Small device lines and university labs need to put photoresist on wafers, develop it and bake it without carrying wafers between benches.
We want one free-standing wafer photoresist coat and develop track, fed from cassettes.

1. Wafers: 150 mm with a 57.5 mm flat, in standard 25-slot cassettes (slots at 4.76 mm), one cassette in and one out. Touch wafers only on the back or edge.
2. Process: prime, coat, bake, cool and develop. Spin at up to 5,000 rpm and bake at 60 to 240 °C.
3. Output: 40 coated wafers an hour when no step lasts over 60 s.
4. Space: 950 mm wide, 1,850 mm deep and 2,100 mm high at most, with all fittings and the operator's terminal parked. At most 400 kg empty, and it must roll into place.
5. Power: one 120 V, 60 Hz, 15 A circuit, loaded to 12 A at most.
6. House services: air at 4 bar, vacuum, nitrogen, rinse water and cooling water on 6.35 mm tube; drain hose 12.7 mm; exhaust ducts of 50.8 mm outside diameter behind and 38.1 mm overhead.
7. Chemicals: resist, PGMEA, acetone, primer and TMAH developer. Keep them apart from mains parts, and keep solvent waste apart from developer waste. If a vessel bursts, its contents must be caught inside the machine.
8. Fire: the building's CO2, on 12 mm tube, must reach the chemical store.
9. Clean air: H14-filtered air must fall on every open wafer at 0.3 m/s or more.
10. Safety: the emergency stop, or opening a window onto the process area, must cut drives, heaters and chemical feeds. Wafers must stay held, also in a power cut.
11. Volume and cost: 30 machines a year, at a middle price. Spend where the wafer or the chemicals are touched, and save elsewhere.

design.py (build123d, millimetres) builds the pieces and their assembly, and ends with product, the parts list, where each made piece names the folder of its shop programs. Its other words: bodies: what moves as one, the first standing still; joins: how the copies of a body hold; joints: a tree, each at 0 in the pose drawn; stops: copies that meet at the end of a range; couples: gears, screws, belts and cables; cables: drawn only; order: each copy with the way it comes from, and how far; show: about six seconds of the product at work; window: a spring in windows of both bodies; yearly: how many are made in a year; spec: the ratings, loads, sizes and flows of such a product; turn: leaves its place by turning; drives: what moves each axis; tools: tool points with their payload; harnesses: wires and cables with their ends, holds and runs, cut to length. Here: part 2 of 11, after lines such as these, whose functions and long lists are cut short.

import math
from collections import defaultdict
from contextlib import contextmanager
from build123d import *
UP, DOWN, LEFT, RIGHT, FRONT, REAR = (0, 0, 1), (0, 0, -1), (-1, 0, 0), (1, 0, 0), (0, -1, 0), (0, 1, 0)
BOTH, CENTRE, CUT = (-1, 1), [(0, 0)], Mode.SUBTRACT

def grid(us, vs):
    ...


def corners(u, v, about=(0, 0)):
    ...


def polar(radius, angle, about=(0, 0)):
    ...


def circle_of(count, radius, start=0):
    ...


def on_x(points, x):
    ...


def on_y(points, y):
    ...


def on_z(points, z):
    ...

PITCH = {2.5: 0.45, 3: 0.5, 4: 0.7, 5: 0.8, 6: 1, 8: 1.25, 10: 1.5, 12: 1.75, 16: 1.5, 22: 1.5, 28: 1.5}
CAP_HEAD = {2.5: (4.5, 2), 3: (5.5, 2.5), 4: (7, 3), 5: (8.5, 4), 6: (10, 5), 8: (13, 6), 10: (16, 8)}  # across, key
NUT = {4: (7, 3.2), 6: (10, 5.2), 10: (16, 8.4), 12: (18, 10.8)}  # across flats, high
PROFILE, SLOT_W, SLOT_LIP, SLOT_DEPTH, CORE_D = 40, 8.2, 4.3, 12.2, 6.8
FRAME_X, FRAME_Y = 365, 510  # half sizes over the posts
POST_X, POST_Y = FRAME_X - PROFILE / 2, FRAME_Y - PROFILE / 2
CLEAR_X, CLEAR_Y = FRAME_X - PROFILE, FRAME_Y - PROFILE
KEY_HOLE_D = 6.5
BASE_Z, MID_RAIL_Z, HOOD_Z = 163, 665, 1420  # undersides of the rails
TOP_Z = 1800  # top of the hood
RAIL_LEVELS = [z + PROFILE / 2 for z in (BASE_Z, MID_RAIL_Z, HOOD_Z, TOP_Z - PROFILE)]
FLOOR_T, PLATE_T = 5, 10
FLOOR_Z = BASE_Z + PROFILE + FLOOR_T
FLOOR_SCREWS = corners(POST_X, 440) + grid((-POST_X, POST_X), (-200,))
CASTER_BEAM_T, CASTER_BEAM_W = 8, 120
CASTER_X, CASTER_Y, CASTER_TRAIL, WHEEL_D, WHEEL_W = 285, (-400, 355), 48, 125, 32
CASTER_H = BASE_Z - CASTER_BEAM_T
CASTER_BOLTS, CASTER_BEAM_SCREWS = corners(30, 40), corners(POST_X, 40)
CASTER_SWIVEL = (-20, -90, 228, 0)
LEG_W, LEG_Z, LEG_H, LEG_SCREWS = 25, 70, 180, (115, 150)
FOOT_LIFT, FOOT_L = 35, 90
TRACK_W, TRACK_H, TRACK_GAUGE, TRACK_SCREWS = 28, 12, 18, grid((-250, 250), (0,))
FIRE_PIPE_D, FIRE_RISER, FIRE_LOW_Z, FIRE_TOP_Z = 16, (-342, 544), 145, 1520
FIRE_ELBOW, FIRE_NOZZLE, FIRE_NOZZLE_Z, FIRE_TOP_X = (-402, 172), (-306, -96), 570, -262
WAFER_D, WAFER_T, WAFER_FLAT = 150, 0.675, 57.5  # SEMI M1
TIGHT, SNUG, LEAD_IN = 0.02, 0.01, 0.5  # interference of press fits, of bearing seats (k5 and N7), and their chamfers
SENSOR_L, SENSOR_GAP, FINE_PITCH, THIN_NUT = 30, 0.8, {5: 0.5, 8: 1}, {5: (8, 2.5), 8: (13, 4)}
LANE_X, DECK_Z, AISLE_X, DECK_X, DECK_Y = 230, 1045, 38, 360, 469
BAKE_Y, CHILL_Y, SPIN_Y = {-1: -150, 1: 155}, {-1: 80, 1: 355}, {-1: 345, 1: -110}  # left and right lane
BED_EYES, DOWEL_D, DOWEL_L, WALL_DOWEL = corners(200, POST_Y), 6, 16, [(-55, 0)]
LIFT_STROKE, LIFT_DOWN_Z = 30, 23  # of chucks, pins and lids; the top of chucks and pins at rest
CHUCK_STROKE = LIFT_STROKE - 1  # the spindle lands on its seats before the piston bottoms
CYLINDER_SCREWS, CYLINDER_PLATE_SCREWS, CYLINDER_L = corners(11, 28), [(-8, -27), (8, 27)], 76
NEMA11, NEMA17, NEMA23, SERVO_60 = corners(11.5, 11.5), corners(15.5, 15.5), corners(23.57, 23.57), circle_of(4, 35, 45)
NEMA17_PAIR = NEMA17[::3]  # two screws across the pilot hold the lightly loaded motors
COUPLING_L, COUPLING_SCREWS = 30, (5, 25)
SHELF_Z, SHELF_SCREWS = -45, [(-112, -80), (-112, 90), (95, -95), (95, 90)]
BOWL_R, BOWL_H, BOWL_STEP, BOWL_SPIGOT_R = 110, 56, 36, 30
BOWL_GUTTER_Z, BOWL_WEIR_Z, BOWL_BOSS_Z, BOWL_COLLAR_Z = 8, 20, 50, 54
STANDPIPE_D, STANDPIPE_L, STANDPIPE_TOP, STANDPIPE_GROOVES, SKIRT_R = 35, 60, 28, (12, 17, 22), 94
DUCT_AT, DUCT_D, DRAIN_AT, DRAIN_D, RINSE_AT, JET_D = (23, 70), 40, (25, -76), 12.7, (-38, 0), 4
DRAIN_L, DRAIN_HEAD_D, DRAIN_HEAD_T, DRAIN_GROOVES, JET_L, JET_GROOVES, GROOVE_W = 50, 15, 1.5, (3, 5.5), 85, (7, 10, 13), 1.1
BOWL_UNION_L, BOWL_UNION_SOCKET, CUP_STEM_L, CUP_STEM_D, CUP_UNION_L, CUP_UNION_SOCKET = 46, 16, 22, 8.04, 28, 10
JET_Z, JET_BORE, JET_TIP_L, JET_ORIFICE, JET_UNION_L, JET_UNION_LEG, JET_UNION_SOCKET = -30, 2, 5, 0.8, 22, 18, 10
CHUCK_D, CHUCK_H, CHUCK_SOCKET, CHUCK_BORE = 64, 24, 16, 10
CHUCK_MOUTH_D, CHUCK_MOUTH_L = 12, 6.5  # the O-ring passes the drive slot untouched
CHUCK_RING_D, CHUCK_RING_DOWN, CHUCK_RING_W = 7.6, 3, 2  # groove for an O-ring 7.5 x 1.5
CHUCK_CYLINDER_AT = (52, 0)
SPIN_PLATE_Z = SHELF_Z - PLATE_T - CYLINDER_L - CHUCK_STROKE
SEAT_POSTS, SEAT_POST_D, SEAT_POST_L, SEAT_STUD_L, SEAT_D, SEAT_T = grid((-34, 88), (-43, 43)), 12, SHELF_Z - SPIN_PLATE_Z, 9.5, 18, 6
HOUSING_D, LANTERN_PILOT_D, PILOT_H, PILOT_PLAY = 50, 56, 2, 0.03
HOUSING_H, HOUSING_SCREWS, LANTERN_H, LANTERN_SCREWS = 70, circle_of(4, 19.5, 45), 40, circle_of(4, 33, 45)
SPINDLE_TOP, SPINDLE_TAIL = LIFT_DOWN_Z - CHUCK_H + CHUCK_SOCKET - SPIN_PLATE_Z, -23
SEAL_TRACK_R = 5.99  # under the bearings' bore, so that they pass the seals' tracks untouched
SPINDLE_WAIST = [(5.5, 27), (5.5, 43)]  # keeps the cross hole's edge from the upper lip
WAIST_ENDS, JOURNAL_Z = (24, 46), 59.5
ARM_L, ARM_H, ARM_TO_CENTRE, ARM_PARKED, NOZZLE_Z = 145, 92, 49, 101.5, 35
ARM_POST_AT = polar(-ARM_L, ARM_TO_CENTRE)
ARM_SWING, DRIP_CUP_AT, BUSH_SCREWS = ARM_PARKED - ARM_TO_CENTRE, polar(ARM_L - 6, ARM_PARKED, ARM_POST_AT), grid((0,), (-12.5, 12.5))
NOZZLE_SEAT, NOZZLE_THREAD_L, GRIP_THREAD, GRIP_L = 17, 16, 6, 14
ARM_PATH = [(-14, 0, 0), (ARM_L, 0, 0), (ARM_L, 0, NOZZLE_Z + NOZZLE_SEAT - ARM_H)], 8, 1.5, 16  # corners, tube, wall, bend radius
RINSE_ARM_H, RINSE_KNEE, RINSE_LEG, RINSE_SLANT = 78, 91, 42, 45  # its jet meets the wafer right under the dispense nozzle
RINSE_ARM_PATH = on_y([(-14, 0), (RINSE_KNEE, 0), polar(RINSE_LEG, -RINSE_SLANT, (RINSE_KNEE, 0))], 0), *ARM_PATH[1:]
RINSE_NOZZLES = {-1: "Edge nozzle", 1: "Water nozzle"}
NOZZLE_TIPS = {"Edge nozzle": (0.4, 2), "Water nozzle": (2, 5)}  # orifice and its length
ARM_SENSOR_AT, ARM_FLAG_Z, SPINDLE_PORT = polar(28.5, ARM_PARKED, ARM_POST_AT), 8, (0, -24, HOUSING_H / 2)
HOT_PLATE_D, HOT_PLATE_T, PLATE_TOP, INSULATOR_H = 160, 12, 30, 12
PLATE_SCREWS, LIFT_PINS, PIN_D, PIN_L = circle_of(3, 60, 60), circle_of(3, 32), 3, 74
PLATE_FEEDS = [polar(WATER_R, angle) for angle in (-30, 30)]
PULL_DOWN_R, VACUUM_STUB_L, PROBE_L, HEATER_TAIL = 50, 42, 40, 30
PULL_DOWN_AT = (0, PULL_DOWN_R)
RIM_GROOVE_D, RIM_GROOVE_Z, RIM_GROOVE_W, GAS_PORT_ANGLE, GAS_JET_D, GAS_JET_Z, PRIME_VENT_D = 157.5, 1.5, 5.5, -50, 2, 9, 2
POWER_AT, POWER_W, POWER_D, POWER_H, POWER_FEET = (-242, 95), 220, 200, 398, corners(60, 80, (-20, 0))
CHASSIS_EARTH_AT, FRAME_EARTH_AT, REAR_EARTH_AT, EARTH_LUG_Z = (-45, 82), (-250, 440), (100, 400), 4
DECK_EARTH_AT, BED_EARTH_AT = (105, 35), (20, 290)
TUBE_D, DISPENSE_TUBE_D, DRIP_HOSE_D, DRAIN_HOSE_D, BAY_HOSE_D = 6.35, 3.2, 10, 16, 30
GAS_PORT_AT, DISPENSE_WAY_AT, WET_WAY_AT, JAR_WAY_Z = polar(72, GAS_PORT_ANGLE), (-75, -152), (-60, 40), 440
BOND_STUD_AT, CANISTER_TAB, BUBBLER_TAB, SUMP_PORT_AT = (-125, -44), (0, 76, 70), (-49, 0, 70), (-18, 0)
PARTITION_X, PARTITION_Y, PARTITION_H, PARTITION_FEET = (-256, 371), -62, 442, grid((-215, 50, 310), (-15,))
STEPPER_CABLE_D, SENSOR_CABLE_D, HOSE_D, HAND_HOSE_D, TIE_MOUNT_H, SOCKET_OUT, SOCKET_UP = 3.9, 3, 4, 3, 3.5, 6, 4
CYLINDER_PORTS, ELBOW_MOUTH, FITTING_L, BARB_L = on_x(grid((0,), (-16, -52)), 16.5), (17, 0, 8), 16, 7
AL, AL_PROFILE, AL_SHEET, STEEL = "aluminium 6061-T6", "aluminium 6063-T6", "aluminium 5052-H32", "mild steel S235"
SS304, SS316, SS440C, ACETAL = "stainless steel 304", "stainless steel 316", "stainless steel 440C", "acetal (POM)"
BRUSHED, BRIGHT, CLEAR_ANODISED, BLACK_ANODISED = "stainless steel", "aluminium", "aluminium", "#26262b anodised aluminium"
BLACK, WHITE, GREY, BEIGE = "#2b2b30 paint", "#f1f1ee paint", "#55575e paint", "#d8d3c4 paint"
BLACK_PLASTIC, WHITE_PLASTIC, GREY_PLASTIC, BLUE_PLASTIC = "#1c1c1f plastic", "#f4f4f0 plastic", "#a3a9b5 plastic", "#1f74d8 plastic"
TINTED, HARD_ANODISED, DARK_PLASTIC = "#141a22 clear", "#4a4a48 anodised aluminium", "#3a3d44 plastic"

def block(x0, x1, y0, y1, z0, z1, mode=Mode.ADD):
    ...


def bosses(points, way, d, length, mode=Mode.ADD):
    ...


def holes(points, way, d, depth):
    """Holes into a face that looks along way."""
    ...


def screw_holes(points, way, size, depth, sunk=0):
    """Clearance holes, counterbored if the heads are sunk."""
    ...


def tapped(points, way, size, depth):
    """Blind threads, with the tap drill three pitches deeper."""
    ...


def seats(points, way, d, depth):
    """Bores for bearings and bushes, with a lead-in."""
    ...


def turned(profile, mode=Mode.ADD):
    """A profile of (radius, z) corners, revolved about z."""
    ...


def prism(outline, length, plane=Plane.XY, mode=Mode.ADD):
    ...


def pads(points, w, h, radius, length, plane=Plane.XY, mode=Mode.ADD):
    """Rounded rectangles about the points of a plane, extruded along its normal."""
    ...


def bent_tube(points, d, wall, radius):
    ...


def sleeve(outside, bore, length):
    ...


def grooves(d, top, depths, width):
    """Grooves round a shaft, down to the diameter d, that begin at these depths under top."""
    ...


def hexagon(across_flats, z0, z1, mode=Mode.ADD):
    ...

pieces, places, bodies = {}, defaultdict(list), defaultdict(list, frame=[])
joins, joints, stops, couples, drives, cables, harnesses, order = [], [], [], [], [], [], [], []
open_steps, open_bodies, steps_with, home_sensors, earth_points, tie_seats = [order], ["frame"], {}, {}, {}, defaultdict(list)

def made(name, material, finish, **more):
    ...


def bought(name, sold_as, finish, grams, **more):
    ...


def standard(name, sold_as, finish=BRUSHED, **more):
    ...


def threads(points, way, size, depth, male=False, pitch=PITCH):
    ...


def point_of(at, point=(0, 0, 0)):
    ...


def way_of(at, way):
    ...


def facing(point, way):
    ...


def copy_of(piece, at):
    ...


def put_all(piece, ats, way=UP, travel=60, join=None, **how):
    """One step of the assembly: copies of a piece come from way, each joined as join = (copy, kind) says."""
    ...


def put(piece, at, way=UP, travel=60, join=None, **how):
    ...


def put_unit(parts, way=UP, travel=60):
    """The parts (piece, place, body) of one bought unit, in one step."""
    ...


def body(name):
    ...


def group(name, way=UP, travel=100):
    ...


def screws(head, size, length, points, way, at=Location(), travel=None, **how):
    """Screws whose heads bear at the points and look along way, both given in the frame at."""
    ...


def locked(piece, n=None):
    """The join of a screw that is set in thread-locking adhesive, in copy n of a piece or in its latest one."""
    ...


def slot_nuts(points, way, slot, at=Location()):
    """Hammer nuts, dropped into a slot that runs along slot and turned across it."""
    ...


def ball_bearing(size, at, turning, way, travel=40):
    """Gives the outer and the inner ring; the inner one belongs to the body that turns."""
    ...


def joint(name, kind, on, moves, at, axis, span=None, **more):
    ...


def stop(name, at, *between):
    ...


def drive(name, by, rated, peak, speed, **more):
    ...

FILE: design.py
standard("Friction washer", "NYLON M10", BLACK_PLASTIC)
standard("Catch pin", "STUD M4x10")
standard("Clinch nut", "CLINCH M4")
standard("Dowel", f"ISO2338 {DOWEL_D}x{DOWEL_L}")
standard("Pane washer", "NYLON M6", BLACK_PLASTIC)
for thread in NUT:
    standard(f"Nut M{thread}", f"ISO4032 M{thread}")
for thread in THIN_NUT:
    standard(f"Lock nut M{thread}", f"ISO4035 M{thread}x{FINE_PITCH[thread]}")


@bought("Slot nut", "hammer nut M6 for slot 8", "zinc steel", 4, material="steel", threads=threads([(0, 0, -1.5)], UP, 6, 6.8))
def make_slot_nut():
    with BuildPart() as part:
        with BuildSketch(Plane.XY.offset(-SLOT_LIP)):
            Circle(8)
            Rectangle(7.8, 16, mode=Mode.INTERSECT)
        extrude(amount=-4)
        bosses([(0, 0, -SLOT_LIP)], UP, 7.6, SLOT_LIP - 1.5)
        Hole(3)
    return part.part


# ---------------------------------------------------------------- Frame, casters and feet


def frame_profile(length):
    face = PROFILE / 2
    half_slot = [(face, SLOT_W / 2), (face - SLOT_LIP, SLOT_W / 2), (face - SLOT_LIP, 10), (face - 7, 10), (face - SLOT_DEPTH, 4.8)]
    with BuildSketch(mode=Mode.PRIVATE) as section:
        RectangleRounded(PROFILE, PROFILE, 3)
        Circle(CORE_D / 2, mode=CUT)
        with PolarLocations(0, 4):
            Polygon(*half_slot, *[(u, -v) for u, v in reversed(half_slot)], align=None, mode=CUT)
        with Locations(*corners(15, 15)):
            Circle(2.75, mode=CUT)
    extrude(section.sketch, length)


def rail(length):
    with BuildPart() as part:
        frame_profile(length)
        holes([(0, 0, 0)], DOWN, 8, 22)
        holes([(0, 0, length)], UP, 8, 22)
    return part.part


@made("Post", AL_PROFILE, CLEAR_ANODISED)
def make_post():
    key_holes = [(0, level - BASE_Z) for level in RAIL_LEVELS]
    with BuildPart() as part:
        frame_profile(TOP_Z - BASE_Z)
        holes(on_x(key_holes, PROFILE / 2), RIGHT, KEY_HOLE_D, PROFILE)
        holes(on_y(key_holes, PROFILE / 2), REAR, KEY_HOLE_D, PROFILE)
    return part.part


@made("Side rail", AL_PROFILE, CLEAR_ANODISED)
def make_side_rail():
    return rail(2 * CLEAR_Y)


@made("Cross rail", AL_PROFILE, CLEAR_ANODISED)
def make_cross_rail():
    return rail(2 * CLEAR_X)


@made("Caster beam", STEEL, WHITE)
def make_caster_beam():
    with BuildPart() as part:
        pads(CENTRE, 2 * FRAME_X - 4, CASTER_BEAM_W, 4, CASTER_BEAM_T)
        screw_holes(on_z(CASTER_BEAM_SCREWS, 0), DOWN, 6, CASTER_BEAM_T)
        holes([(s * CASTER_X + x, y, 0) for s in BOTH for x, y in CASTER_BOLTS], DOWN, 8, CASTER_BEAM_T)
    return part.part


CASTER = "swivel castor 125 x 32, plate 100 x 85, 150 kg"


@bought("Caster plate", CASTER, "zinc steel", 350)
def make_caster_plate():
    with BuildPart() as part:
        pads(CENTRE, 85, 100, 8, -4)
        bosses([(0, 0, -4)], DOWN, 70, 10)
        screw_holes(on_z(CASTER_BOLTS, 0), UP, 8, 4)
    return part.part


@bought("Caster fork", CASTER, "zinc steel", 450)
def make_caster_fork():
    axle = WHEEL_D / 2 - CASTER_H
    with BuildPart() as part:
        bosses([(0, 0, -14)], DOWN, 74, 10)
        for y in (-21, 18):
            prism([(-28, -24), (CASTER_TRAIL - 12, axle - 12), (CASTER_TRAIL + 13, axle - 12), (CASTER_TRAIL + 13, axle + 10), (28, -24)], 3, Plane.XZ.offset(y))
        bosses([(CASTER_TRAIL, -26, axle)], REAR, 12, 52)
    return part.part


@bought("Caster wheel", CASTER, "#70747a plastic", 450)
def make_caster_wheel():
    r, w = WHEEL_D / 2, WHEEL_W / 2
    half = [(6.05, 17.5), (16, 17.5), (18, 8), (42, 8), (45, w), (r - 5, w), (r, w - 7)]
    with BuildPart() as part:
        turned(half + [(u, -v) for u, v in reversed(half)])
    return part.part


@made("Leg", AL, CLEAR_ANODISED)
def make_leg():
    with BuildPart() as part:
        block(-LEG_W / 2, LEG_W / 2, 0, LEG_H, 0, LEG_W)
        tapped([(0, 0, LEG_W / 2)], FRONT, 12, 61)
        tapped([(0, LEG_H, LEG_W / 2)], REAR, 8, 14)  # takes a tie-down eye
        screw_holes([(0, v, LEG_W) for v in LEG_SCREWS], UP, 6, LEG_W, sunk=10)
    return part.part


@bought("Levelling foot", "levelling screw M12 x 90 with 20 mm pad", "blackened steel", 105, threads=threads([(0, 0, FOOT_L)], UP, 12, FOOT_L - 22, male=True))
def make_levelling_foot():
    with BuildPart() as part:
        turned([(0, 0), (10, 0), (10, 5), (6, 8), (6, FOOT_L), (0, FOOT_L)])
        hexagon(17, 10, 22)
    return part.part


@made("Floor plate", STEEL, WHITE)
def make_floor_plate():
    with BuildPart() as part:
        pads(CENTRE, 2 * FRAME_X - 4, 2 * FRAME_Y - 4, 2, FLOOR_T)
        pads(corners(FRAME_X, FRAME_Y), 2 * PROFILE + 2, 2 * PROFILE + 2, 2, FLOOR_T, mode=CUT)
        screw_holes(on_z(FLOOR_SCREWS + [(x, -POST_Y) for x, _ in TRACK_SCREWS], 0), DOWN, 6, FLOOR_T)
        holes([(*FIRE_NOZZLE, 0)], DOWN, FIRE_PIPE_D + 2, FLOOR_T)
        holes(on_z([FRAME_EARTH_AT, BOND_STUD_AT, REAR_EARTH_AT, BED_EARTH_AT], 0), DOWN, 4, FLOOR_T)
        holes([(POWER_AT[0] + x, POWER_AT[1] + y, 0) for x, y in POWER_FEET] + spots(Pos(0, PARTITION_Y), PARTITION_FEET), DOWN, 5, FLOOR_T)
        tie_holes("Floor plate", UP, FLOOR_T)
    return part.part


# Faces of the frame: x runs to the right as seen from outside, y is the height and z points outward.
FRONT_FACE = Location(Plane((0, -FRAME_Y, 0), RIGHT, FRONT))
REAR_FACE = Location(Plane((0, FRAME_Y, 0), LEFT, REAR))
RIGHT_FACE = Location(Plane((FRAME_X, 0, 0), REAR, RIGHT))
LEFT_FACE = Location(Plane((-FRAME_X, 0, 0), FRONT, LEFT))


def fit_rails(level):
    """The heads of each rail's end screws slide down the posts' slots and are tightened through the key holes."""
    z = RAIL_LEVELS[level]
    rails = [("Side rail", Plane((s * POST_X, -CLEAR_Y, z), RIGHT, REAR), 2 * CLEAR_Y) for s in BOTH]
    rails += [("Cross rail", Plane((-CLEAR_X, s * POST_Y, z), REAR, RIGHT), 2 * CLEAR_X) for s in BOTH]
    for piece, plane, length in rails:
        with group(f"{piece.lower()} {len(places[piece]) + 1}", UP, TOP_Z - z + 30):
            put(piece, Location(plane))
            screws("Button", 8, 20, [(0, 0, -SLOT_LIP)], DOWN, Location(plane))
            screws("Button", 8, 20, [(0, 0, length + SLOT_LIP)], UP, Location(plane))


def fit_base():
    put_all("Post", [Pos(x, y, BASE_Z) for x, y in corners(POST_X, POST_Y)])
    fit_rails(0)
    for y in CASTER_Y:
        beam = Pos(0, y, CASTER_H)
        slot_nuts(on_z(CASTER_BEAM_SCREWS, CASTER_BEAM_T), DOWN, REAR, beam)
        put("Caster beam", beam, DOWN, 30)
        screws("Cap", 6, 16, on_z(CASTER_BEAM_SCREWS, 0), DOWN, beam)
    for n, ((x, y), swivel) in enumerate(zip(grid((-CASTER_X, CASTER_X), CASTER_Y), CASTER_SWIVEL), 1):
        plate = Pos(x, y, CASTER_H)
        fork = plate * Rot(0, 0, swivel)
        wheel = fork * facing((CASTER_TRAIL, 0, WHEEL_D / 2 - CASTER_H), REAR)
        put_unit([("Caster plate", plate, "frame"), ("Caster fork", fork, f"fork {n}"), ("Caster wheel", wheel, f"wheel {n}")], DOWN, 30)
        for u, v in CASTER_BOLTS:
            bolt = copy_of(standard("Cap screw M8x12", "ISO4762 M8x12"), plate * facing((u, v, -4), DOWN))
            aside = math.copysign(60, Vector(u, v).dot(Vector(way_of(fork, REAR))))
            open_steps[-1].append({"put": [bolt], "path": [(0, 0, -14), way_of(fork, (0, aside, 0))]})
        joint(f"swivel {n}", "hinge", "frame", f"fork {n}", point_of(plate), UP)
        joint(f"wheel {n}", "hinge", f"fork {n}", f"wheel {n}", point_of(wheel), way_of(wheel, UP))
    for n, (face, u) in enumerate(grid((RIGHT_FACE, LEFT_FACE), (-POST_Y, POST_Y)), 1):
        leg = face * Pos(u, LEG_Z)
        foot = leg * facing((0, FOOT_LIFT - LEG_Z, LEG_W / 2), REAR)
        slot_nuts([(0, v, 0) for v in LEG_SCREWS], UP, REAR, leg)
        put("Leg", leg, way_of(face, UP))
        screws("Cap", 6, 25, [(0, v, LEG_W - 10) for v in LEG_SCREWS], UP, leg)
        with body(f"foot {n}"):
            put("Levelling foot", foot, DOWN, 90)
        turns = [-1000, 360 * FOOT_LIFT / PITCH[12]]
        joint(f"foot {n}", "screw", "frame", f"foot {n}", point_of(foot), DOWN, turns, pitch=PITCH[12])  # ends here at the floor; 5 more jack the castor clear
    slot_nuts(on_z(FLOOR_SCREWS, FLOOR_Z - FLOOR_T), UP, REAR)
    slot_nuts([(x, -POST_Y, FLOOR_Z - FLOOR_T) for x, _ in TRACK_SCREWS], UP, RIGHT)
    put("Floor plate", Pos(0, 0, FLOOR_Z - FLOOR_T), UP, TOP_Z)
    screws("Button", 6, 16, on_z(FLOOR_SCREWS, FLOOR_Z), UP)
    put("Earth stud", Pos(*FRAME_EARTH_AT, FLOOR_Z))


# ---------------------------------------------------------------- Bought drives


def motor_socket(across, length):
    """The six-way 2 mm header on the side of a small stepper motor."""
    mouth, z = across / 2 + SOCKET_OUT, SOCKET_UP - length
    block(across / 2, mouth, -8, 8, z - 3.5, z + 3.5)
    block(mouth - 5, mouth, -7.1, 7.1, z - 2.4, z + 2.4, CUT)


def motor_case(across, length, bolts, pilot, shaft, tap=None, clear=None):
    """A square motor behind z = 0: its face is tapped, or is a flange that screws pass through."""
    with BuildPart() as part:
        pads(CENTRE, across, across, 4, -length)
        bosses([(0, 0, 0)], UP, pilot, 2)
        holes([(0, 0, 2)], UP, shaft + 0.2, 14)
        if tap:
            motor_socket(across, length)
            holes(on_z(bolts, 0), UP, tap, 5)
        else:
            pads([(x * 1.12, y * 1.12) for x, y in bolts], 16, 16, 4, -length, Plane.XY.offset(-6), CUT)
            screw_holes(on_z(bolts, 0), UP, clear, 6)
    return part.part


def motor_shaft(d, length):
    with BuildPart() as part:
        bosses([(0, 0, -12)], UP, d, length + 12)
        block(d / 2 - 0.5, d, -d, d, 4, length, CUT)
    return part.part


CYLINDER = "guided air cylinder, 16 bore x 30 stroke, with two reed switches"


@bought("Cylinder body", CYLINDER, CLEAR_ANODISED, 330, threads=threads(on_z(CYLINDER_SCREWS, 0), UP, 5, 10) + threads(CYLINDER_PORTS, RIGHT, 5, 6))
def make_cylinder_body():
    with BuildPart() as part:
        pads(CENTRE, 33, 64, 1.5, -63)
        holes(on_z(grid((0,), (-23, 23)), -63), DOWN, 10.1, 60)
        holes([(0, 0, -63)], DOWN, 8.1, 60)
        holes(on_z(CYLINDER_SCREWS, 0), UP, 5, 10)
        holes(CYLINDER_PORTS, RIGHT, 5, 6)
    return part.part


@bought("Cylinder rods", CYLINDER, "steel", 150, threads=threads(on_z(CYLINDER_PLATE_SCREWS, 0), DOWN, 5, 8))
def make_cylinder_rods():
    with BuildPart() as part:
        pads(CENTRE, 25, 62, 1.5, 8)
        bosses(on_z(grid((0,), (-23, 23)), 8), UP, 10, 62)
        bosses([(0, 0, 8)], UP, 8, 62)
        holes(on_z(CYLINDER_PLATE_SCREWS, 0), DOWN, 5, 8)
    return part.part


@bought("Coupling", "flexible coupling 25 x 30, two hubs and a bush, bores 8", CLEAR_ANODISED, 32, threads=threads(on_x(grid((0,), COUPLING_SCREWS), 12.5), RIGHT, 4, 8.5))
def make_coupling():
    with BuildPart() as part:
        turned([(4, 0), (12.5, 0), (12.5, 12), (11.5, 12), (11.5, 18), (12.5, 18), (12.5, COUPLING_L), (4, COUPLING_L)])
        holes(on_x(grid((0,), COUPLING_SCREWS), 12.5), RIGHT, 4, 10)
    return part.part


def sensor_barrel():
    turned([(0, 0), (2.5, 0), (2.5, 4 - SENSOR_L), (2, 4 - SENSOR_L), (2, -SENSOR_L), (0, -SENSOR_L)])


@bought("Home sensor", "inductive proximity switch M5 x 30, 1.5 mm range, 24 V PNP", BRUSHED, 4, threads=threads([(0, 0, 0)], UP, 5, SENSOR_L - 4, male=True, pitch=FINE_PITCH))
def make_home_sensor():
    with BuildPart() as part:
        sensor_barrel()
    return part.part


def fit_home_sensor(axis, at, tip, way, nut_back, nut_way=None):
    """The sensor looks along way; its lock nut bears nut_back behind the tip, on a face that looks along nut_way."""
    place, back = at * facing(tip, way), tuple(-Vector(way))
    home_sensors[axis] = put("Home sensor", place, way_of(at, back), SENSOR_L)
    nut_way = nut_way or back
    put("Lock nut M5", at * facing(Vector(tip) + Vector(back) * nut_back, nut_way), way_of(at, nut_way), 15)


@bought("Push-in fitting", "push-in fitting M5 for 4 mm tube, metal with FKM seal", "nickel", 4, threads=threads([(0, 0, 0)], UP, 5, 4, male=True))
def make_push_in_fitting():
    with BuildPart() as part:
        turned([(0, -4), (2.5, -4), (2.5, 0), (3.9, 0), (3.9, FITTING_L), (0, FITTING_L)])
        hexagon(8, 0, 6)
        Hole(1.25)
        holes([(0, 0, FITTING_L)], UP, HOSE_D + 0.1, 12)
    return part.part


@bought("Vacuum elbow", "push-in elbow M5 for 4 mm tube, metal with FKM seal", "nickel", 7, threads=threads([(0, 0, 0)], UP, 5, 4, male=True))
def make_vacuum_elbow():
    with BuildPart() as part:
        turned([(0, -4), (2.5, -4), (2.5, 0), (4.8, 0), (4.8, 13), (0, 13)])
        elbow_branch()
    return part.part


def elbow_branch():
    reach, _, height = ELBOW_MOUTH
    bosses([(0, 0, height)], RIGHT, 8.5, reach)
    holes([ELBOW_MOUTH], RIGHT, HOSE_D + 0.1, reach)
    holes([(0, 0, -4)], DOWN, 2, height + 5)


@bought("Wafer", "silicon wafer 150 mm", "#5a5f7a plastic", 27, prop=True)
def make_wafer():
    flat = math.sqrt(WAFER_D**2 - WAFER_FLAT**2) / 2
    with BuildPart() as part:
        bosses([(0, 0, 0)], UP, WAFER_D, WAFER_T)
        block(flat, WAFER_D, -WAFER_D, WAFER_D, 0, WAFER_T, CUT)
    return part.part


def station(side, y, z=DECK_Z):
    return Pos(side * LANE_X, y, z) * Rot(0, 0, 90 + side * 90)


def spots(at, points, z=0):
    """Points of a frame's plan, in the plan of what carries it."""
    return [(*point_of(at, point)[:2], z) for point in points]


def fit_speed_controllers(cylinder, hoses):
    put_all("Speed controller", [cylinder * Location(Plane(port, hoses, RIGHT)) for port in CYLINDER_PORTS], way_of(cylinder, RIGHT), 20)


def fit_lift_cylinder(at, name, stroke=LIFT_STROKE):
    """The cylinder hangs under a plate and lifts as it draws in, and the pilot checks under its valve hold it where it is when current or air fails."""
    parts = put_unit([("Cylinder body", at, "frame"), ("Cylinder rods", at * Pos(0, 0, -CYLINDER_L - stroke), name)], DOWN)
    screws("Cap", 5, 12, on_z(CYLINDER_SCREWS, PLATE_T - 5.5), UP, at)
    joint(name, "slide", "frame", name, point_of(at), UP, [0, stroke])
    drive(name, parts, 55, 62, 100)  # 151 mm2 at 4.1 bar; 1.7 bar of the trapped air carry 25 N


# ---------------------------------------------------------------- Spin stations: coater and developer


@made("Spin shelf", AL, BLACK_ANODISED, threads=threads(on_z(SEAT_POSTS, 0), UP, 6, PLATE_T))
def make_spin_shelf():
    with BuildPart() as part:
        pads([(-7.5, -11)], 235, 242, 4, -PLATE_T)
        pads([DRIP_CUP_AT], 24, 20, 5, -PLATE_T, mode=CUT)
        pads([(RINSE_AT[0] - 2, 0)], 42, 14, 5, -PLATE_T, mode=CUT)  # passes the back rinse jet with its union
        for spot, d in (((0, 0), 2 * BOWL_SPIGOT_R + 0.4), (DUCT_AT, DUCT_D + 2), (DRAIN_AT, 16), (ARM_POST_AT, 22.5)):
            holes([(*spot, 0)], UP, d, PLATE_T)
        holes(on_z([*SHELF_SCREWS, ARM_SENSOR_AT], 0), UP, 5, PLATE_T)
        holes(on_z(SEAT_POSTS, 0), UP, 6, PLATE_T)
        screw_holes(spots(Pos(*CHUCK_CYLINDER_AT), CYLINDER_SCREWS), UP, 5, PLATE_T, sunk=5.5)
        screw_holes(spots(Pos(*ARM_POST_AT), NEMA17_PAIR), UP, 3, PLATE_T, sunk=4)
    return part.part


@bought("Shelf spacer", "spacer 10 x 5.3 x 35, stainless", BRUSHED, 15)
def make_shelf_spacer():
    return sleeve(10, 5.3, -SHELF_Z - PLATE_T)


@made("Bowl", "PTFE", WHITE_PLASTIC)
def make_bowl():
    inner, duct = BOWL_R - 5, math.degrees(math.atan2(DUCT_AT[1], DUCT_AT[0]))
    boss = [(52, BOWL_WEIR_Z), (52, BOWL_STEP), (44, BOWL_STEP), (44, BOWL_BOSS_Z)]
    collar = [(17, BOWL_BOSS_Z), (17, BOWL_COLLAR_Z), (13, BOWL_COLLAR_Z)]  # keeps the back rinse from the spindle's bearings
    with BuildPart() as part:
        turned([(13, -5), (BOWL_SPIGOT_R, -5), (BOWL_SPIGOT_R, 0), (BOWL_R, 0), (BOWL_R, BOWL_H), (inner, BOWL_H), (inner, BOWL_WEIR_Z), *boss, *collar])
        with BuildSketch(Plane.XY.offset(BOWL_WEIR_Z)):  # the gutter stops short of the duct, so that liquid takes the drain
            SlotArc(Edge.make_circle(78.5, start_angle=38, end_angle=322), 49, rotation=duct)
        extrude(amount=BOWL_GUTTER_Z - BOWL_WEIR_Z, mode=CUT)
        holes([(*DUCT_AT, 0)], DOWN, STANDPIPE_D - 0.1, BOWL_WEIR_Z)
        holes([(*DRAIN_AT, 0)], DOWN, DRAIN_D - 0.1, BOWL_GUTTER_Z)
        holes([(*DRAIN_AT, BOWL_GUTTER_Z)], UP, DRAIN_HEAD_D + 1, DRAIN_HEAD_T)
        holes([(*RINSE_AT, 0)], DOWN, JET_D - 0.1, BOWL_BOSS_Z)
        holes([(*RINSE_AT, 0)], DOWN, 6, 25)
        with Locations((*RINSE_AT, 25.9)):
            Cone(3, 0, 1.8, mode=CUT)
    return part.part


@made("Air ring", "PTFE", WHITE_PLASTIC)
def make_air_ring():  # its skirt drips outside the standpipe and 4 under its mouth
    with BuildPart() as part:
        turned([(44.2, 0), (SKIRT_R, 0), (SKIRT_R, -12), (SKIRT_R + 3, -12), (SKIRT_R + 3, 4), (72, 26), (68, 26), (60, 14), (44.2, 14)])
        holes(on_z(circle_of(4, 54), 0), DOWN, 3, 14)  # drain the back rinse into the gutter
    return part.part


@made("Top ring", "PTFE", WHITE_PLASTIC)
def make_top_ring():
    with BuildPart() as part:
        turned([(101, -5), (BOWL_R - 5.2, -5), (BOWL_R - 5.2, 0), (BOWL_R, 0), (BOWL_R, 6), (88, 22), (80, 22), (80, 18), (84, 17), (101, 3)])
    return part.part


@made("Drain stub", SS316, BRUSHED)
def make_drain_stub():  # its head takes the hose's pull, and the bowl's PTFE flows into its grooves
    with BuildPart() as part:
        bosses([(0, 0, 0)], UP, DRAIN_D, DRAIN_L)
        bosses([(0, 0, DRAIN_L)], DOWN, DRAIN_HEAD_D, DRAIN_HEAD_T)
        Hole(4.5)
        grooves(DRAIN_D - 0.6, DRAIN_L, DRAIN_GROOVES, GROOVE_W)
    return part.part


@made("Standpipe", SS316, BRUSHED)
def make_standpipe():  # seals in the bowl's floor as the drain stub does, and draws the air from under the air ring
    with BuildPart() as part:
        bosses([(0, 0, 0)], UP, STANDPIPE_D, STANDPIPE_L)
        chamfer(part.edges().sort_by(Axis.Z)[0], LEAD_IN)
        bosses([(0, 0, STANDPIPE_L - STANDPIPE_TOP + BOWL_WEIR_Z)], UP, STANDPIPE_D + 3, DRAIN_HEAD_T)
        Hole(STANDPIPE_D / 2 - 1.5)
        grooves(STANDPIPE_D - 0.6, STANDPIPE_L, STANDPIPE_GROOVES, GROOVE_W)
    return part.part


@made("Rinse jet", SS316, BRUSHED)
def make_rinse_jet():
    with BuildPart() as part:
        add(sleeve(JET_D, JET_BORE, JET_L))
        grooves(JET_D - 0.6, JET_L, JET_GROOVES, GROOVE_W)
    return part.part


@bought("Jet tip", "press-in orifice insert 0.8 mm for a 2 mm bore, PCTFE", WHITE_PLASTIC, 0.05, material="PCTFE")
def make_jet_tip():  # 60 ml/min leave it at 2 m/s
    with BuildPart() as part:
        bosses([(0, 0, 0)], UP, JET_D - 0.5, 1)
        bosses([(0, 0, 0)], DOWN, JET_BORE + 0.04, JET_TIP_L)
        Hole(JET_ORIFICE / 2)
    return part.part


def tube_union(d, across_flats, length, socket):
    """A body with a nut at each end, which swages a ferrule onto its tube."""
    with BuildPart() as part:
        bosses([(0, 0, 0)], UP, across_flats - 2, length)
        for z0, z1 in ((0, socket - 3), (socket - 1, length - socket + 1), (length - socket + 3, length)):
            hexagon(across_flats, z0, z1)
        Hole(d / 2 - 0.8)
        holes([(0, 0, 0)], DOWN, d + 0.1, socket)
        holes([(0, 0, length)], UP, d, socket)
    return part.part


def hose_union(d, hose, across_flats, length, socket):
    """Its lower nut grips a hose on a support sleeve."""
    plain = tube_union(d, across_flats, length, socket)
    with BuildPart() as part:
        add(plain)
        holes([(0, 0, 0)], DOWN, hose + 0.1, socket)
        bosses([(0, 0, 0)], UP, d, socket + 1)
        Hole(int(d - 3) / 2)
    return part.part


@bought("Bowl union", "reducing compression union, 12.7 mm tube to 16 mm hose, with support sleeve, PFA", WHITE_PLASTIC, 28)
def make_bowl_union():
    return hose_union(DRAIN_D, DRAIN_HOSE_D, 24, BOWL_UNION_L, BOWL_UNION_SOCKET)


@bought("Cup union", "reducing compression union, 8 mm tube to 10 mm hose, with support sleeve, PFA", WHITE_PLASTIC, 8)
def make_cup_union():
    return hose_union(CUP_STEM_D, DRIP_HOSE_D, 16, CUP_UNION_L, CUP_UNION_SOCKET)


@bought("Jet union", "compression elbow for 4 mm tube, 316", BRUSHED, 12)
def make_jet_union():
    leg = tube_union(JET_D, 10, JET_UNION_L, JET_UNION_SOCKET)
    with BuildPart() as part:
        Box(10, 10, 10)
        with Locations(facing((0, 0, JET_UNION_LEG - JET_UNION_L), UP), facing((-JET_UNION_LEG, 0, 0), RIGHT)):
            add(leg)
        for way in (UP, LEFT):
            bosses([(0, 0, 0)], way, JET_BORE, JET_UNION_LEG, CUT)
    return part.part


@made("Chuck", ACETAL, BLACK_PLASTIC)
def make_chuck():  # far smaller than the wafer, whose back is rinsed
    r, bore, mouth = CHUCK_D / 2, CHUCK_BORE / 2, CHUCK_MOUTH_D / 2
    socket = [(bore, CHUCK_SOCKET), (bore, CHUCK_MOUTH_L + 2), (mouth, CHUCK_MOUTH_L), (mouth, LEAD_IN), (mouth + LEAD_IN, 0)]
    with BuildPart() as part:
        turned([(11, 0), (11, 16), (r, 20), (r, CHUCK_H), (1.5, CHUCK_H), (1.5, CHUCK_SOCKET), *socket])
        with BuildSketch(Plane.XY.offset(CHUCK_H)):
            for groove in (27, 18, 9):
                Circle(groove + 1)
                Circle(groove - 1, mode=CUT)
            SlotOverall(55, 2)
            SlotOverall(55, 2, rotation=90)
        extrude(amount=-0.6, mode=CUT)
        block(-12, 12, -1.55, 1.55, 0, 5, CUT)
    return part.part


def spindle_waist(track):
    return [(track, WAIST_ENDS[0]), *SPINDLE_WAIST, (track, WAIST_ENDS[1])]


@made("Spindle", SS440C, BRUSHED)
def make_spindle(stock=0):
    """The seals' tracks are hardened to 58 HRC and ground, with the journals, to Ra 0.2."""
    track = SEAL_TRACK_R + stock
    journal, shoulder, nose, seat = 6 + SNUG / 2 + stock, HOUSING_H - 2, SPINDLE_TOP - CHUCK_SOCKET - 1, CHUCK_BORE / 2 - 0.02
    step, top = CHUCK_MOUTH_D / 2 - 0.02, nose + CHUCK_MOUTH_L + 0.5
    tail = [(0, SPINDLE_TAIL), (3.99, SPINDLE_TAIL), (3.99, -3), (5.4, -3), (track, -1)]
    clip_groove = [(track, 0.9), (5.75, 0.9), (5.75, 2), (track, 2)]  # DIN 471
    with BuildPart() as part:
        turned([*tail, *clip_groove, *spindle_waist(track), (track, JOURNAL_Z - LEAD_IN), (journal, JOURNAL_Z), (journal, shoulder), (8, shoulder), (8, nose), (step, nose), (step, top), (seat, top), (seat, SPINDLE_TOP - 1), (4.5, SPINDLE_TOP), (0, SPINDLE_TOP)])
        grooves(CHUCK_RING_D, SPINDLE_TOP, [CHUCK_RING_DOWN], CHUCK_RING_W)
        holes([(0, 0, SPINDLE_TOP)], UP, 5, SPINDLE_TOP - HOUSING_H / 2 + 3)
        holes([(7, 0, HOUSING_H / 2)], RIGHT, 3, 14)
        holes([(7, 0, nose + 4)], RIGHT, 3 - TIGHT, 14)
        block(3.5, 5, -4, 4, SPINDLE_TAIL, -5, CUT)
    return part.part


def make_drive_pin():
    with BuildPart() as part:
        turned([(0, 0), (1.2, 0), (1.5, 0.3), (1.5, 15.7), (1.2, 16), (0, 16)])
    return part.part


@made("Spindle housing", AL, BLACK_ANODISED)
def make_spindle_housing():
    seat = 14 - SNUG / 2
    half = lambda end: [(7, 17), (11, 17), (11, 11.5), (11.5, 10), (seat, 10), (seat, end + LEAD_IN), (seat + LEAD_IN, end), ((HOUSING_D - PILOT_PLAY) / 2, end)]
    with BuildPart() as part:
        turned(half(-PILOT_H) + [(r, HOUSING_H - z) for r, z in reversed(half(0))])
        tapped(on_z(HOUSING_SCREWS, -PILOT_H), DOWN, 4, 12)
        bosses([SPINDLE_PORT], FRONT, 14, 2, CUT)  # vacuum port between the seals
        holes([SPINDLE_PORT], FRONT, 5, 7)
        holes([SPINDLE_PORT], FRONT, 4.2, 20)
    return part.part


@bought("Vacuum seal", "rotary seal 12 x 22 x 5, filled PTFE lip in an FKM-clad case, for dry running to 5 bar and 15 m/s", "black rubber", 3, material="rubber FKM")
def make_vacuum_seal():  # its open side, +z, faces the air, which presses the lip on with 0.8 bar, at 3.8 m/s at most
    with BuildPart() as part:
        turned([(7, 0), (11.1, 0), (11.1, 5), (9.5, 5), (9.5, 1.5), (7.3, 1.5), (6.6, 2.5), (6.6, 4), (5.85, 4), (5.85, 2.2)])
    return part.part


@made("Spin lift plate", AL, BLACK_ANODISED)
def make_spin_lift_plate():
    with BuildPart() as part:
        pads([(27, 0)], 144, 108, 6, -PLATE_T)
        pads(grid((27,), (-54, 54)), 96, 28, 8, -PLATE_T, mode=CUT)  # room for exhaust duct and drain hose
        Hole(14)
        holes([(0, 0, 0)], UP, HOUSING_D, PILOT_H)  # housing and lantern are centred on each other by these recesses
        holes([(0, 0, -PLATE_T)], DOWN, LANTERN_PILOT_D, PILOT_H)
        holes(on_z(SEAT_POSTS, 0), UP, SEAT_POST_D + 1.5, PLATE_T)
        screw_holes(on_z(HOUSING_SCREWS + LANTERN_SCREWS, 0), UP, 4, PLATE_T)
        screw_holes(spots(Pos(*CHUCK_CYLINDER_AT), CYLINDER_PLATE_SCREWS), UP, 5, PLATE_T)
    return part.part


@made("Seat post", SS304, BRUSHED, threads=threads([(0, 0, SEAT_POST_L + SEAT_STUD_L)], UP, 6, SEAT_STUD_L - 2, male=True))
def make_seat_post():
    with BuildPart() as part:
        r, top, tip = SEAT_POST_D / 2, SEAT_POST_L, SEAT_POST_L + SEAT_STUD_L
        turned([(0, -SEAT_T), (SEAT_D / 2, -SEAT_T), (SEAT_D / 2, 0), (r, 0), (r, top), (2.3, top), (2.3, top + 2), (3, top + 2), (3, tip - 0.6), (2.4, tip), (0, tip)])
        for s in BOTH:  # flats for a 16 mm spanner
            block(s * 8, s * SEAT_D, -SEAT_D, SEAT_D, -SEAT_T, 0, CUT)
    return part.part

@made("Motor lantern", AL, BLACK_ANODISED)
def make_motor_lantern():
    pilot, top = (LANTERN_PILOT_D - PILOT_PLAY) / 2, LANTERN_H + PILOT_H - 0.2
    with BuildPart() as part:
        turned([(25.02, 0), (40, 0), (40, LANTERN_H), (pilot, LANTERN_H), (pilot, top), (25.02, top)])
        tapped(on_z(SERVO_60, 0), DOWN, 4, 12)
        tapped(on_z(LANTERN_SCREWS, LANTERN_H), UP, 4, 12)
        holes([(40, 0, 9 + z) for z in COUPLING_SCREWS], RIGHT, 7, 17)
    return part.part


SPIN_MOTOR = "brushless servo motor 60 mm, 115 V 200 W, 6000 rpm, with optical encoder"
ARM_MOTOR = "stepper motor NEMA 17 x 40, 24 V 1.2 A, 0.4 N m"


@bought("Spin motor", SPIN_MOTOR, BLACK, 1087)
def make_spin_motor():
    return motor_case(60, 100, SERVO_60, 50, 8, clear=4)


@bought("Spin motor shaft", SPIN_MOTOR, "steel", 13)
def make_spin_motor_shaft():
    return motor_shaft(8, 21)


@bought("Arm motor", ARM_MOTOR, BLACK, 275, threads=threads(on_z(NEMA17, 0), UP, 3, 5))
def make_arm_motor():
    return motor_case(42, 40, NEMA17, 22, 5, tap=3)


@bought("Arm motor shaft", ARM_MOTOR, "steel", 5)
def make_arm_motor_shaft():
    return motor_shaft(5, 24)


@made("Dispense post", SS316, BRUSHED)
def make_dispense_post():
    foot, top = SHELF_Z + 2, ARM_H + 10
    with BuildPart() as part:
        turned([(0, foot), (5.97, foot), (5.97, 4), (8, 4), (8, top), (0, top)])
        seats([(0, 0, foot)], DOWN, 5.02, 14)
        holes([(6, 0, SHELF_Z + ARM_FLAG_Z)], RIGHT, 3, 5)
        holes([(8, 0, ARM_H), (8, 0, RINSE_ARM_H)], RIGHT, 8.1, 16)
        holes([(0, -8, RINSE_ARM_H)], FRONT, 4, 8)
        holes([(0, 0, top)], UP, 4, 8)
    return part.part


@made("Post bush", ACETAL, WHITE_PLASTIC)
def make_post_bush():  # floats 0.5 each way in the deck, and is screwed down once the post has centred it
    with BuildPart() as part:
        turned([(6.03, -PLATE_T), (7.5, -PLATE_T), (7.5, 0), (17, 0), (17, 3), (6.03, 3)])
        holes(on_z(BUSH_SCREWS, 3), UP, 4, 3)
    return part.part


def arm_threads(path):
    (root, knee, tip), d = path[:2]
    return threads([root], LEFT, GRIP_THREAD, GRIP_L + 2) + threads([tip], (Vector(tip) - Vector(knee)).normalized(), d, NOZZLE_THREAD_L + 2, male=True, pitch=FINE_PITCH)


@made("Dispense arm", SS316, BRUSHED, threads=arm_threads(ARM_PATH))
def make_dispense_arm():
    with BuildPart() as part:
        bent_tube(*ARM_PATH)
    return part.part


@made("Rinse arm", SS316, BRUSHED, threads=arm_threads(RINSE_ARM_PATH))
def make_rinse_arm():
    with BuildPart() as part:
        bent_tube(*RINSE_ARM_PATH)
    return part.part


NOZZLE_L = NOZZLE_SEAT + NOZZLE_THREAD_L
NOZZLE_THREADS = threads([(0, 0, NOZZLE_L)], UP, ARM_PATH[1], NOZZLE_THREAD_L + 1.5, pitch=FINE_PITCH)


def nozzle(orifice, land=5):
    """Screws onto an arm; the tube seals in its tight bore."""
    with BuildPart() as part:
        turned([(orifice / 2, 0), (2, 0), (6, 12), (6, NOZZLE_L), (orifice / 2, NOZZLE_L)])
        for d, depth in ((ARM_PATH[1], NOZZLE_THREAD_L + 1.5), (7, NOZZLE_THREAD_L + 3.5), (DISPENSE_TUBE_D - 0.1, NOZZLE_L - land)):
            holes([(0, 0, NOZZLE_L)], UP, d, depth)
    return part.part


@made("Nozzle", "PTFE", WHITE_PLASTIC, threads=NOZZLE_THREADS)
def make_nozzle():
    return nozzle(1.5)


@made("Edge nozzle", "PTFE", WHITE_PLASTIC, threads=NOZZLE_THREADS)
def make_edge_nozzle():  # 20 ml/min at 2.7 m/s; at the rim it aims along the clockwise spin and 14 degrees outward, and the arm sets the band's width
    return nozzle(*NOZZLE_TIPS["Edge nozzle"])


@made("Water nozzle", "PTFE", WHITE_PLASTIC, threads=NOZZLE_THREADS)
def make_water_nozzle():  # rinses the developed face from its centre with 0.5 l/min
    return nozzle(*NOZZLE_TIPS["Water nozzle"])


@made("Tube grip", ACETAL, WHITE_PLASTIC, threads=threads([(0, 0, GRIP_L)], UP, GRIP_THREAD, GRIP_L - 2, male=True))
def make_tube_grip():  # holds the dispense tube where it enters the arm
    bore, plug = DISPENSE_TUBE_D / 2, GRIP_THREAD / 2
    with BuildPart() as part:
        turned([(bore, -2), (4, -2), (4, 0), (2.35, 0), (2.35, 2), (plug, 2), (plug, GRIP_L - LEAD_IN), (plug - LEAD_IN, GRIP_L), (bore, GRIP_L)])
    return part.part


@made("Drip cup", "PTFE", WHITE_PLASTIC)
def make_drip_cup():  # the union on its stem is wider than the deck's hole, and keeps it in
    with BuildPart() as part:
        turned([(2, -CUP_STEM_L), (CUP_STEM_D / 2, -CUP_STEM_L), (CUP_STEM_D / 2, 0), (10.5, 0), (10.5, NOZZLE_Z - 2), (9, NOZZLE_Z - 2), (9, 8), (2, 5.5)])
    return part.part


def fit_spindle(at, lift, spin):
    with body(lift), group(f"{spin} unit", DOWN, 220):
        housing = put("Spindle housing", at)
        put("Vacuum seal", at * facing((0, 0, 17), DOWN), DOWN, 30, (housing, "press"))
        put("Vacuum seal", at * Pos(0, 0, HOUSING_H - 17), UP, 30, (housing, "press"))
        with group(f"{spin} shaft", UP, 100):  # a fitting sleeve covers the circlip's groove as it passes the lips
            with body(spin):
                spindle = put("Spindle", at)
            upper = ball_bearing("6001", at * Pos(0, 0, HOUSING_H - 10), spin, DOWN, 100)
        lower = ball_bearing("6001", at * Pos(0, 0, 2), spin, DOWN)
        with body(spin):
            put("Spindle circlip", at * Pos(0, 0, 1), DOWN, 30, (spindle, "snap"))
            put(standard("Drive pin", "ISO2338 3x16"), at * facing((-8, 0, SPINDLE_TOP - CHUCK_SOCKET + 3), RIGHT), way_of(at, RIGHT), 30, (spindle, "press"))
        for (outer, inner), hold in ((upper, "press"), (lower, "glue")):  # the lower ring slips on, in retaining compound
            joins.extend([[outer, housing, "press"], [inner, spindle, hold]])
        plate = put("Spin lift plate", at, DOWN)
        put("Push-in fitting", at * facing(SPINDLE_PORT, FRONT), way_of(at, FRONT), 10)
        screws("Cap", 4, 16, on_z(HOUSING_SCREWS, PILOT_H - PLATE_T), DOWN, at)
        face = at * Pos(0, 0, -PLATE_T - LANTERN_H)
        with body(spin):
            put("Coupling", face * Pos(0, 0, 9), DOWN)
        put("Motor lantern", face, DOWN)
        screws("Cap", 4, 20, on_z(LANTERN_SCREWS, 0), UP, at)
        motor = put_unit([("Spin motor", face, lift), ("Spin motor shaft", face, spin)], DOWN)
        screws("Cap", 4, 16, on_z(SERVO_60, -6), DOWN, face, 115)
        with body(spin):
            screws("Set", 4, 6, on_x(grid((0,), COUPLING_SCREWS), 9.5), RIGHT, face * Pos(0, 0, 9), 45, join=locked("Coupling"))
    joint(spin, "hinge", lift, spin, point_of(at), UP)
    drive(spin, motor, 0.32, 0.95, 36000)
    return plate


def fit_spin_station(side, deck):
    at, name = station(side, SPIN_Y[side]), {-1: "coat", 1: "develop"}[side]
    arm, under = f"{name} arm", at * Pos(0, 0, SHELF_Z - PLATE_T)
    post = at * Pos(*ARM_POST_AT) * Rot(0, 0, ARM_PARKED)
    cup = put("Drip cup", at * Pos(*DRIP_CUP_AT), join=(deck, "press"))
    put_all("Shelf spacer", [at * Pos(x, y, SHELF_Z) for x, y in SHELF_SCREWS], DOWN)
    with group(f"{name} shelf", DOWN, 120):
        put("Spin shelf", at * Pos(0, 0, SHELF_Z))
        fit_lift_cylinder(under * Pos(*CHUCK_CYLINDER_AT), f"{name} lift", CHUCK_STROKE)
        fit_speed_controllers(under * Pos(*CHUCK_CYLINDER_AT), FRONT)
        motor = put_unit([("Arm motor", under * Pos(*ARM_POST_AT), "frame"), ("Arm motor shaft", post * Pos(0, 0, SHELF_Z - PLATE_T), arm)], DOWN)
        screws("Cap", 3, 10, on_z(NEMA17_PAIR, PLATE_T - 4), UP, under * Pos(*ARM_POST_AT))
        flag = ARM_FLAG_Z - CAP_HEAD[3][0] / 2 - SENSOR_GAP
        fit_home_sensor(arm, at, (*ARM_SENSOR_AT, SHELF_Z + flag), UP, flag + PLATE_T)
        plate = fit_spindle(at * Pos(0, 0, SPIN_PLATE_Z), f"{name} lift", f"{name} spin")
        with body(f"{name} lift"):
            screws("Cap", 5, 16, on_z(CYLINDER_PLATE_SCREWS, SPIN_PLATE_Z - PLATE_T), DOWN, at * Pos(*CHUCK_CYLINDER_AT))
        seat, *_ = put_all("Seat post", [under * Pos(x, y, -SEAT_POST_L) for x, y in SEAT_POSTS], DOWN, 270)
        stop(f"{name} lift", 0, plate, seat)
    screws("Cap", 5, 50, on_z(SHELF_SCREWS, -5.5), UP, at)
    put("Post bush", post)
    with body(arm):
        put("Dispense post", post)
        screws("Cap", 3, 25, [(27, 0, SHELF_Z + ARM_FLAG_Z)], RIGHT, post, 260, join=locked("Dispense post"))  # bears on the shaft's flat; its head is the home flag
    screws("Button", 3, 8, on_z(BUSH_SCREWS, 3), UP, post)
    put("Cup union", at * Pos(*DRIP_CUP_AT, CUP_UNION_SOCKET - CUP_UNION_L - CUP_STEM_L), join=(cup, "crimp"), path=[(0, 0, -12), (side * 60, 0, 0)])
    joint(arm, "hinge", "frame", arm, point_of(post), DOWN, [0, ARM_SWING + 4])
    drive(arm, motor, 0.25, 0.4, 180)


def fit_bowl(side):
    """For cleaning, the chuck is pulled off its O-ring; the two rings then lift out past the parked arms, and the bowl once its drain's union and the jet's tube are off."""
    at, n, name = station(side, SPIN_Y[side]), (side + 3) // 2, {-1: "coat", 1: "develop"}[side]
    base, post = at * Pos(0, 0, SHELF_Z), at * Pos(*ARM_POST_AT) * Rot(0, 0, ARM_PARKED)
    tail = base * Pos(*DRAIN_AT, BOWL_GUTTER_Z - DRAIN_L)
    with group(f"{name} bowl", UP, 200):
        bowl = put("Bowl", base, join=(f"Spin shelf-{n}", "rests"))
        stub = put("Drain stub", tail, UP, 110, (bowl, "press"))
        put("Standpipe", base * Pos(*DUCT_AT, STANDPIPE_TOP - STANDPIPE_L), UP, 110, (bowl, "press"))
        jet = put("Rinse jet", base * Pos(*RINSE_AT, JET_Z), DOWN, 70, (bowl, "press"))
        put("Jet tip", base * Pos(*RINSE_AT, JET_Z + JET_L), UP, 20, (jet, "press"))
        put("Jet union", base * Pos(*RINSE_AT, JET_Z + JET_UNION_SOCKET - JET_UNION_LEG), DOWN, 30, (jet, "crimp"))
    by_aisle = [way_of(at, move) for move in ((0, 0, -20), (120, 0, 0), (85, 90, 0), (0, 0, 1000))]
    put("Bowl union", tail * Pos(0, 0, BOWL_UNION_SOCKET - BOWL_UNION_L), join=(stub, "crimp"), path=by_aisle)
    put("Air ring", base * Pos(0, 0, BOWL_STEP), UP, 150, (bowl, "rests"))
    put("Top ring", base * Pos(0, 0, BOWL_H), UP, 150, (bowl, "rests"))
    with body(f"{name} spin"):
        ring = put("Chuck seal", at * Pos(0, 0, SPIN_PLATE_Z + SPINDLE_TOP - CHUCK_RING_DOWN - CHUCK_RING_W / 2))
        chuck = put("Chuck", at * Pos(0, 0, LIFT_DOWN_Z - CHUCK_H), join=(ring, "press"))  # pushed over the O-ring by hand, and turned by the drive pin
        if side > 0:
            put("Wafer", at * Pos(0, 0, LIFT_DOWN_Z), join=(chuck, "rests"))  # vacuum holds it
    with body(f"{name} arm"):
        for arm, path, z, tip, screw, way in (
            ("Rinse arm", RINSE_ARM_PATH, RINSE_ARM_H, RINSE_NOZZLES[side], (0, -10, 0), FRONT),
            ("Dispense arm", ARM_PATH, ARM_H, "Nozzle", (0, 0, 10), UP),
        ):
            seat, (root, knee, end) = post * Pos(0, 0, z), path[0]
            outlet = seat * facing(end, Vector(knee) - Vector(end)) * Pos(0, 0, -NOZZLE_SEAT)
            with group(f"{name} {arm.lower()}", way_of(post, RIGHT), 24):
                put(arm, seat)
                put(tip, outlet, way_of(outlet, DOWN))
            screws("Set", 4, 6, [screw], way, seat, join=locked("Dispense post", n))
            put("Tube grip", seat * facing(root, RIGHT), way_of(post, LEFT), GRIP_L + 4)


# ---------------------------------------------------------------- Bake and chill stations


def plate_holes(t):
    holes(on_z(LIFT_PINS, 0), DOWN, PIN_D + 1, t)
    screw_holes(on_z(PLATE_SCREWS, 0), DOWN, 4, t)


def wafer_plate():
    bosses([(0, 0, 0)], UP, HOT_PLATE_D, HOT_PLATE_T)
    holes(on_z(LIFT_PINS, 0), DOWN, PIN_D + 1, HOT_PLATE_T)
    tapped(on_z(PLATE_SCREWS, 0), DOWN, 4, 8)


@made("Hot plate", AL, HARD_ANODISED, threads=threads(on_z([PULL_DOWN_AT, GAS_PORT_AT], 0), DOWN, 5, 7))
def make_hot_plate():
    with BuildPart() as part:
        wafer_plate()
        with BuildSketch(Plane.XY.offset(HOT_PLATE_T)):  # vacuum pull-down
            Circle(PULL_DOWN_R + 1)
            Circle(PULL_DOWN_R - 1, mode=CUT)
            SlotOverall(2 * PULL_DOWN_R + 1, 2, rotation=90)
        extrude(amount=-0.5, mode=CUT)
        tapped(on_z([PULL_DOWN_AT, GAS_PORT_AT], 0), DOWN, 5, 7)
        holes([(*PULL_DOWN_AT, 0)], DOWN, 1.5, HOT_PLATE_T)
        tapped([(*PLATE_FEEDS[0], 0)], DOWN, 4, 8)  # thermocouple well
        grooves(RIM_GROOVE_D, RIM_GROOVE_Z + RIM_GROOVE_W, [0], RIM_GROOVE_W)
        holes([(*polar(HOT_PLATE_D / 2, GAS_PORT_ANGLE), GAS_JET_Z)], (*polar(1, GAS_PORT_ANGLE), 0), GAS_JET_D, 8)  # lets the primer out above the rim's seal
    return part.part


@bought("Heater", "mica heater disc 150 mm, 120 V 200 W, with 300 C thermal cut-out", "#b9a984 plastic", 75)
def make_heater():
    with BuildPart() as part:
        bosses([(0, 0, 0)], UP, WAFER_D, 2)
        plate_holes(2)
        holes(on_z([PULL_DOWN_AT, GAS_PORT_AT, PLATE_FEEDS[0]], 0), DOWN, 10, 2)
        bosses([(*PLATE_FEEDS[1], 0)], DOWN, 8, HEATER_TAIL)  # ceramic lead-out
    return part.part


@made("Heater clamp", AL, BRIGHT)
def make_heater_clamp():  # polished, so that it radiates little of the heater's power
    with BuildPart() as part:
        bosses([(0, 0, 0)], UP, HOT_PLATE_D, 4)
        plate_holes(4)
        holes(on_z([PULL_DOWN_AT, *PLATE_FEEDS], 0), DOWN, 10, 4)
        pads([(HOT_PLATE_D / 2, 0)], 26, 10, 4, 4, Plane.XY.rotated((0, 0, GAS_PORT_ANGLE)), CUT)
    return part.part
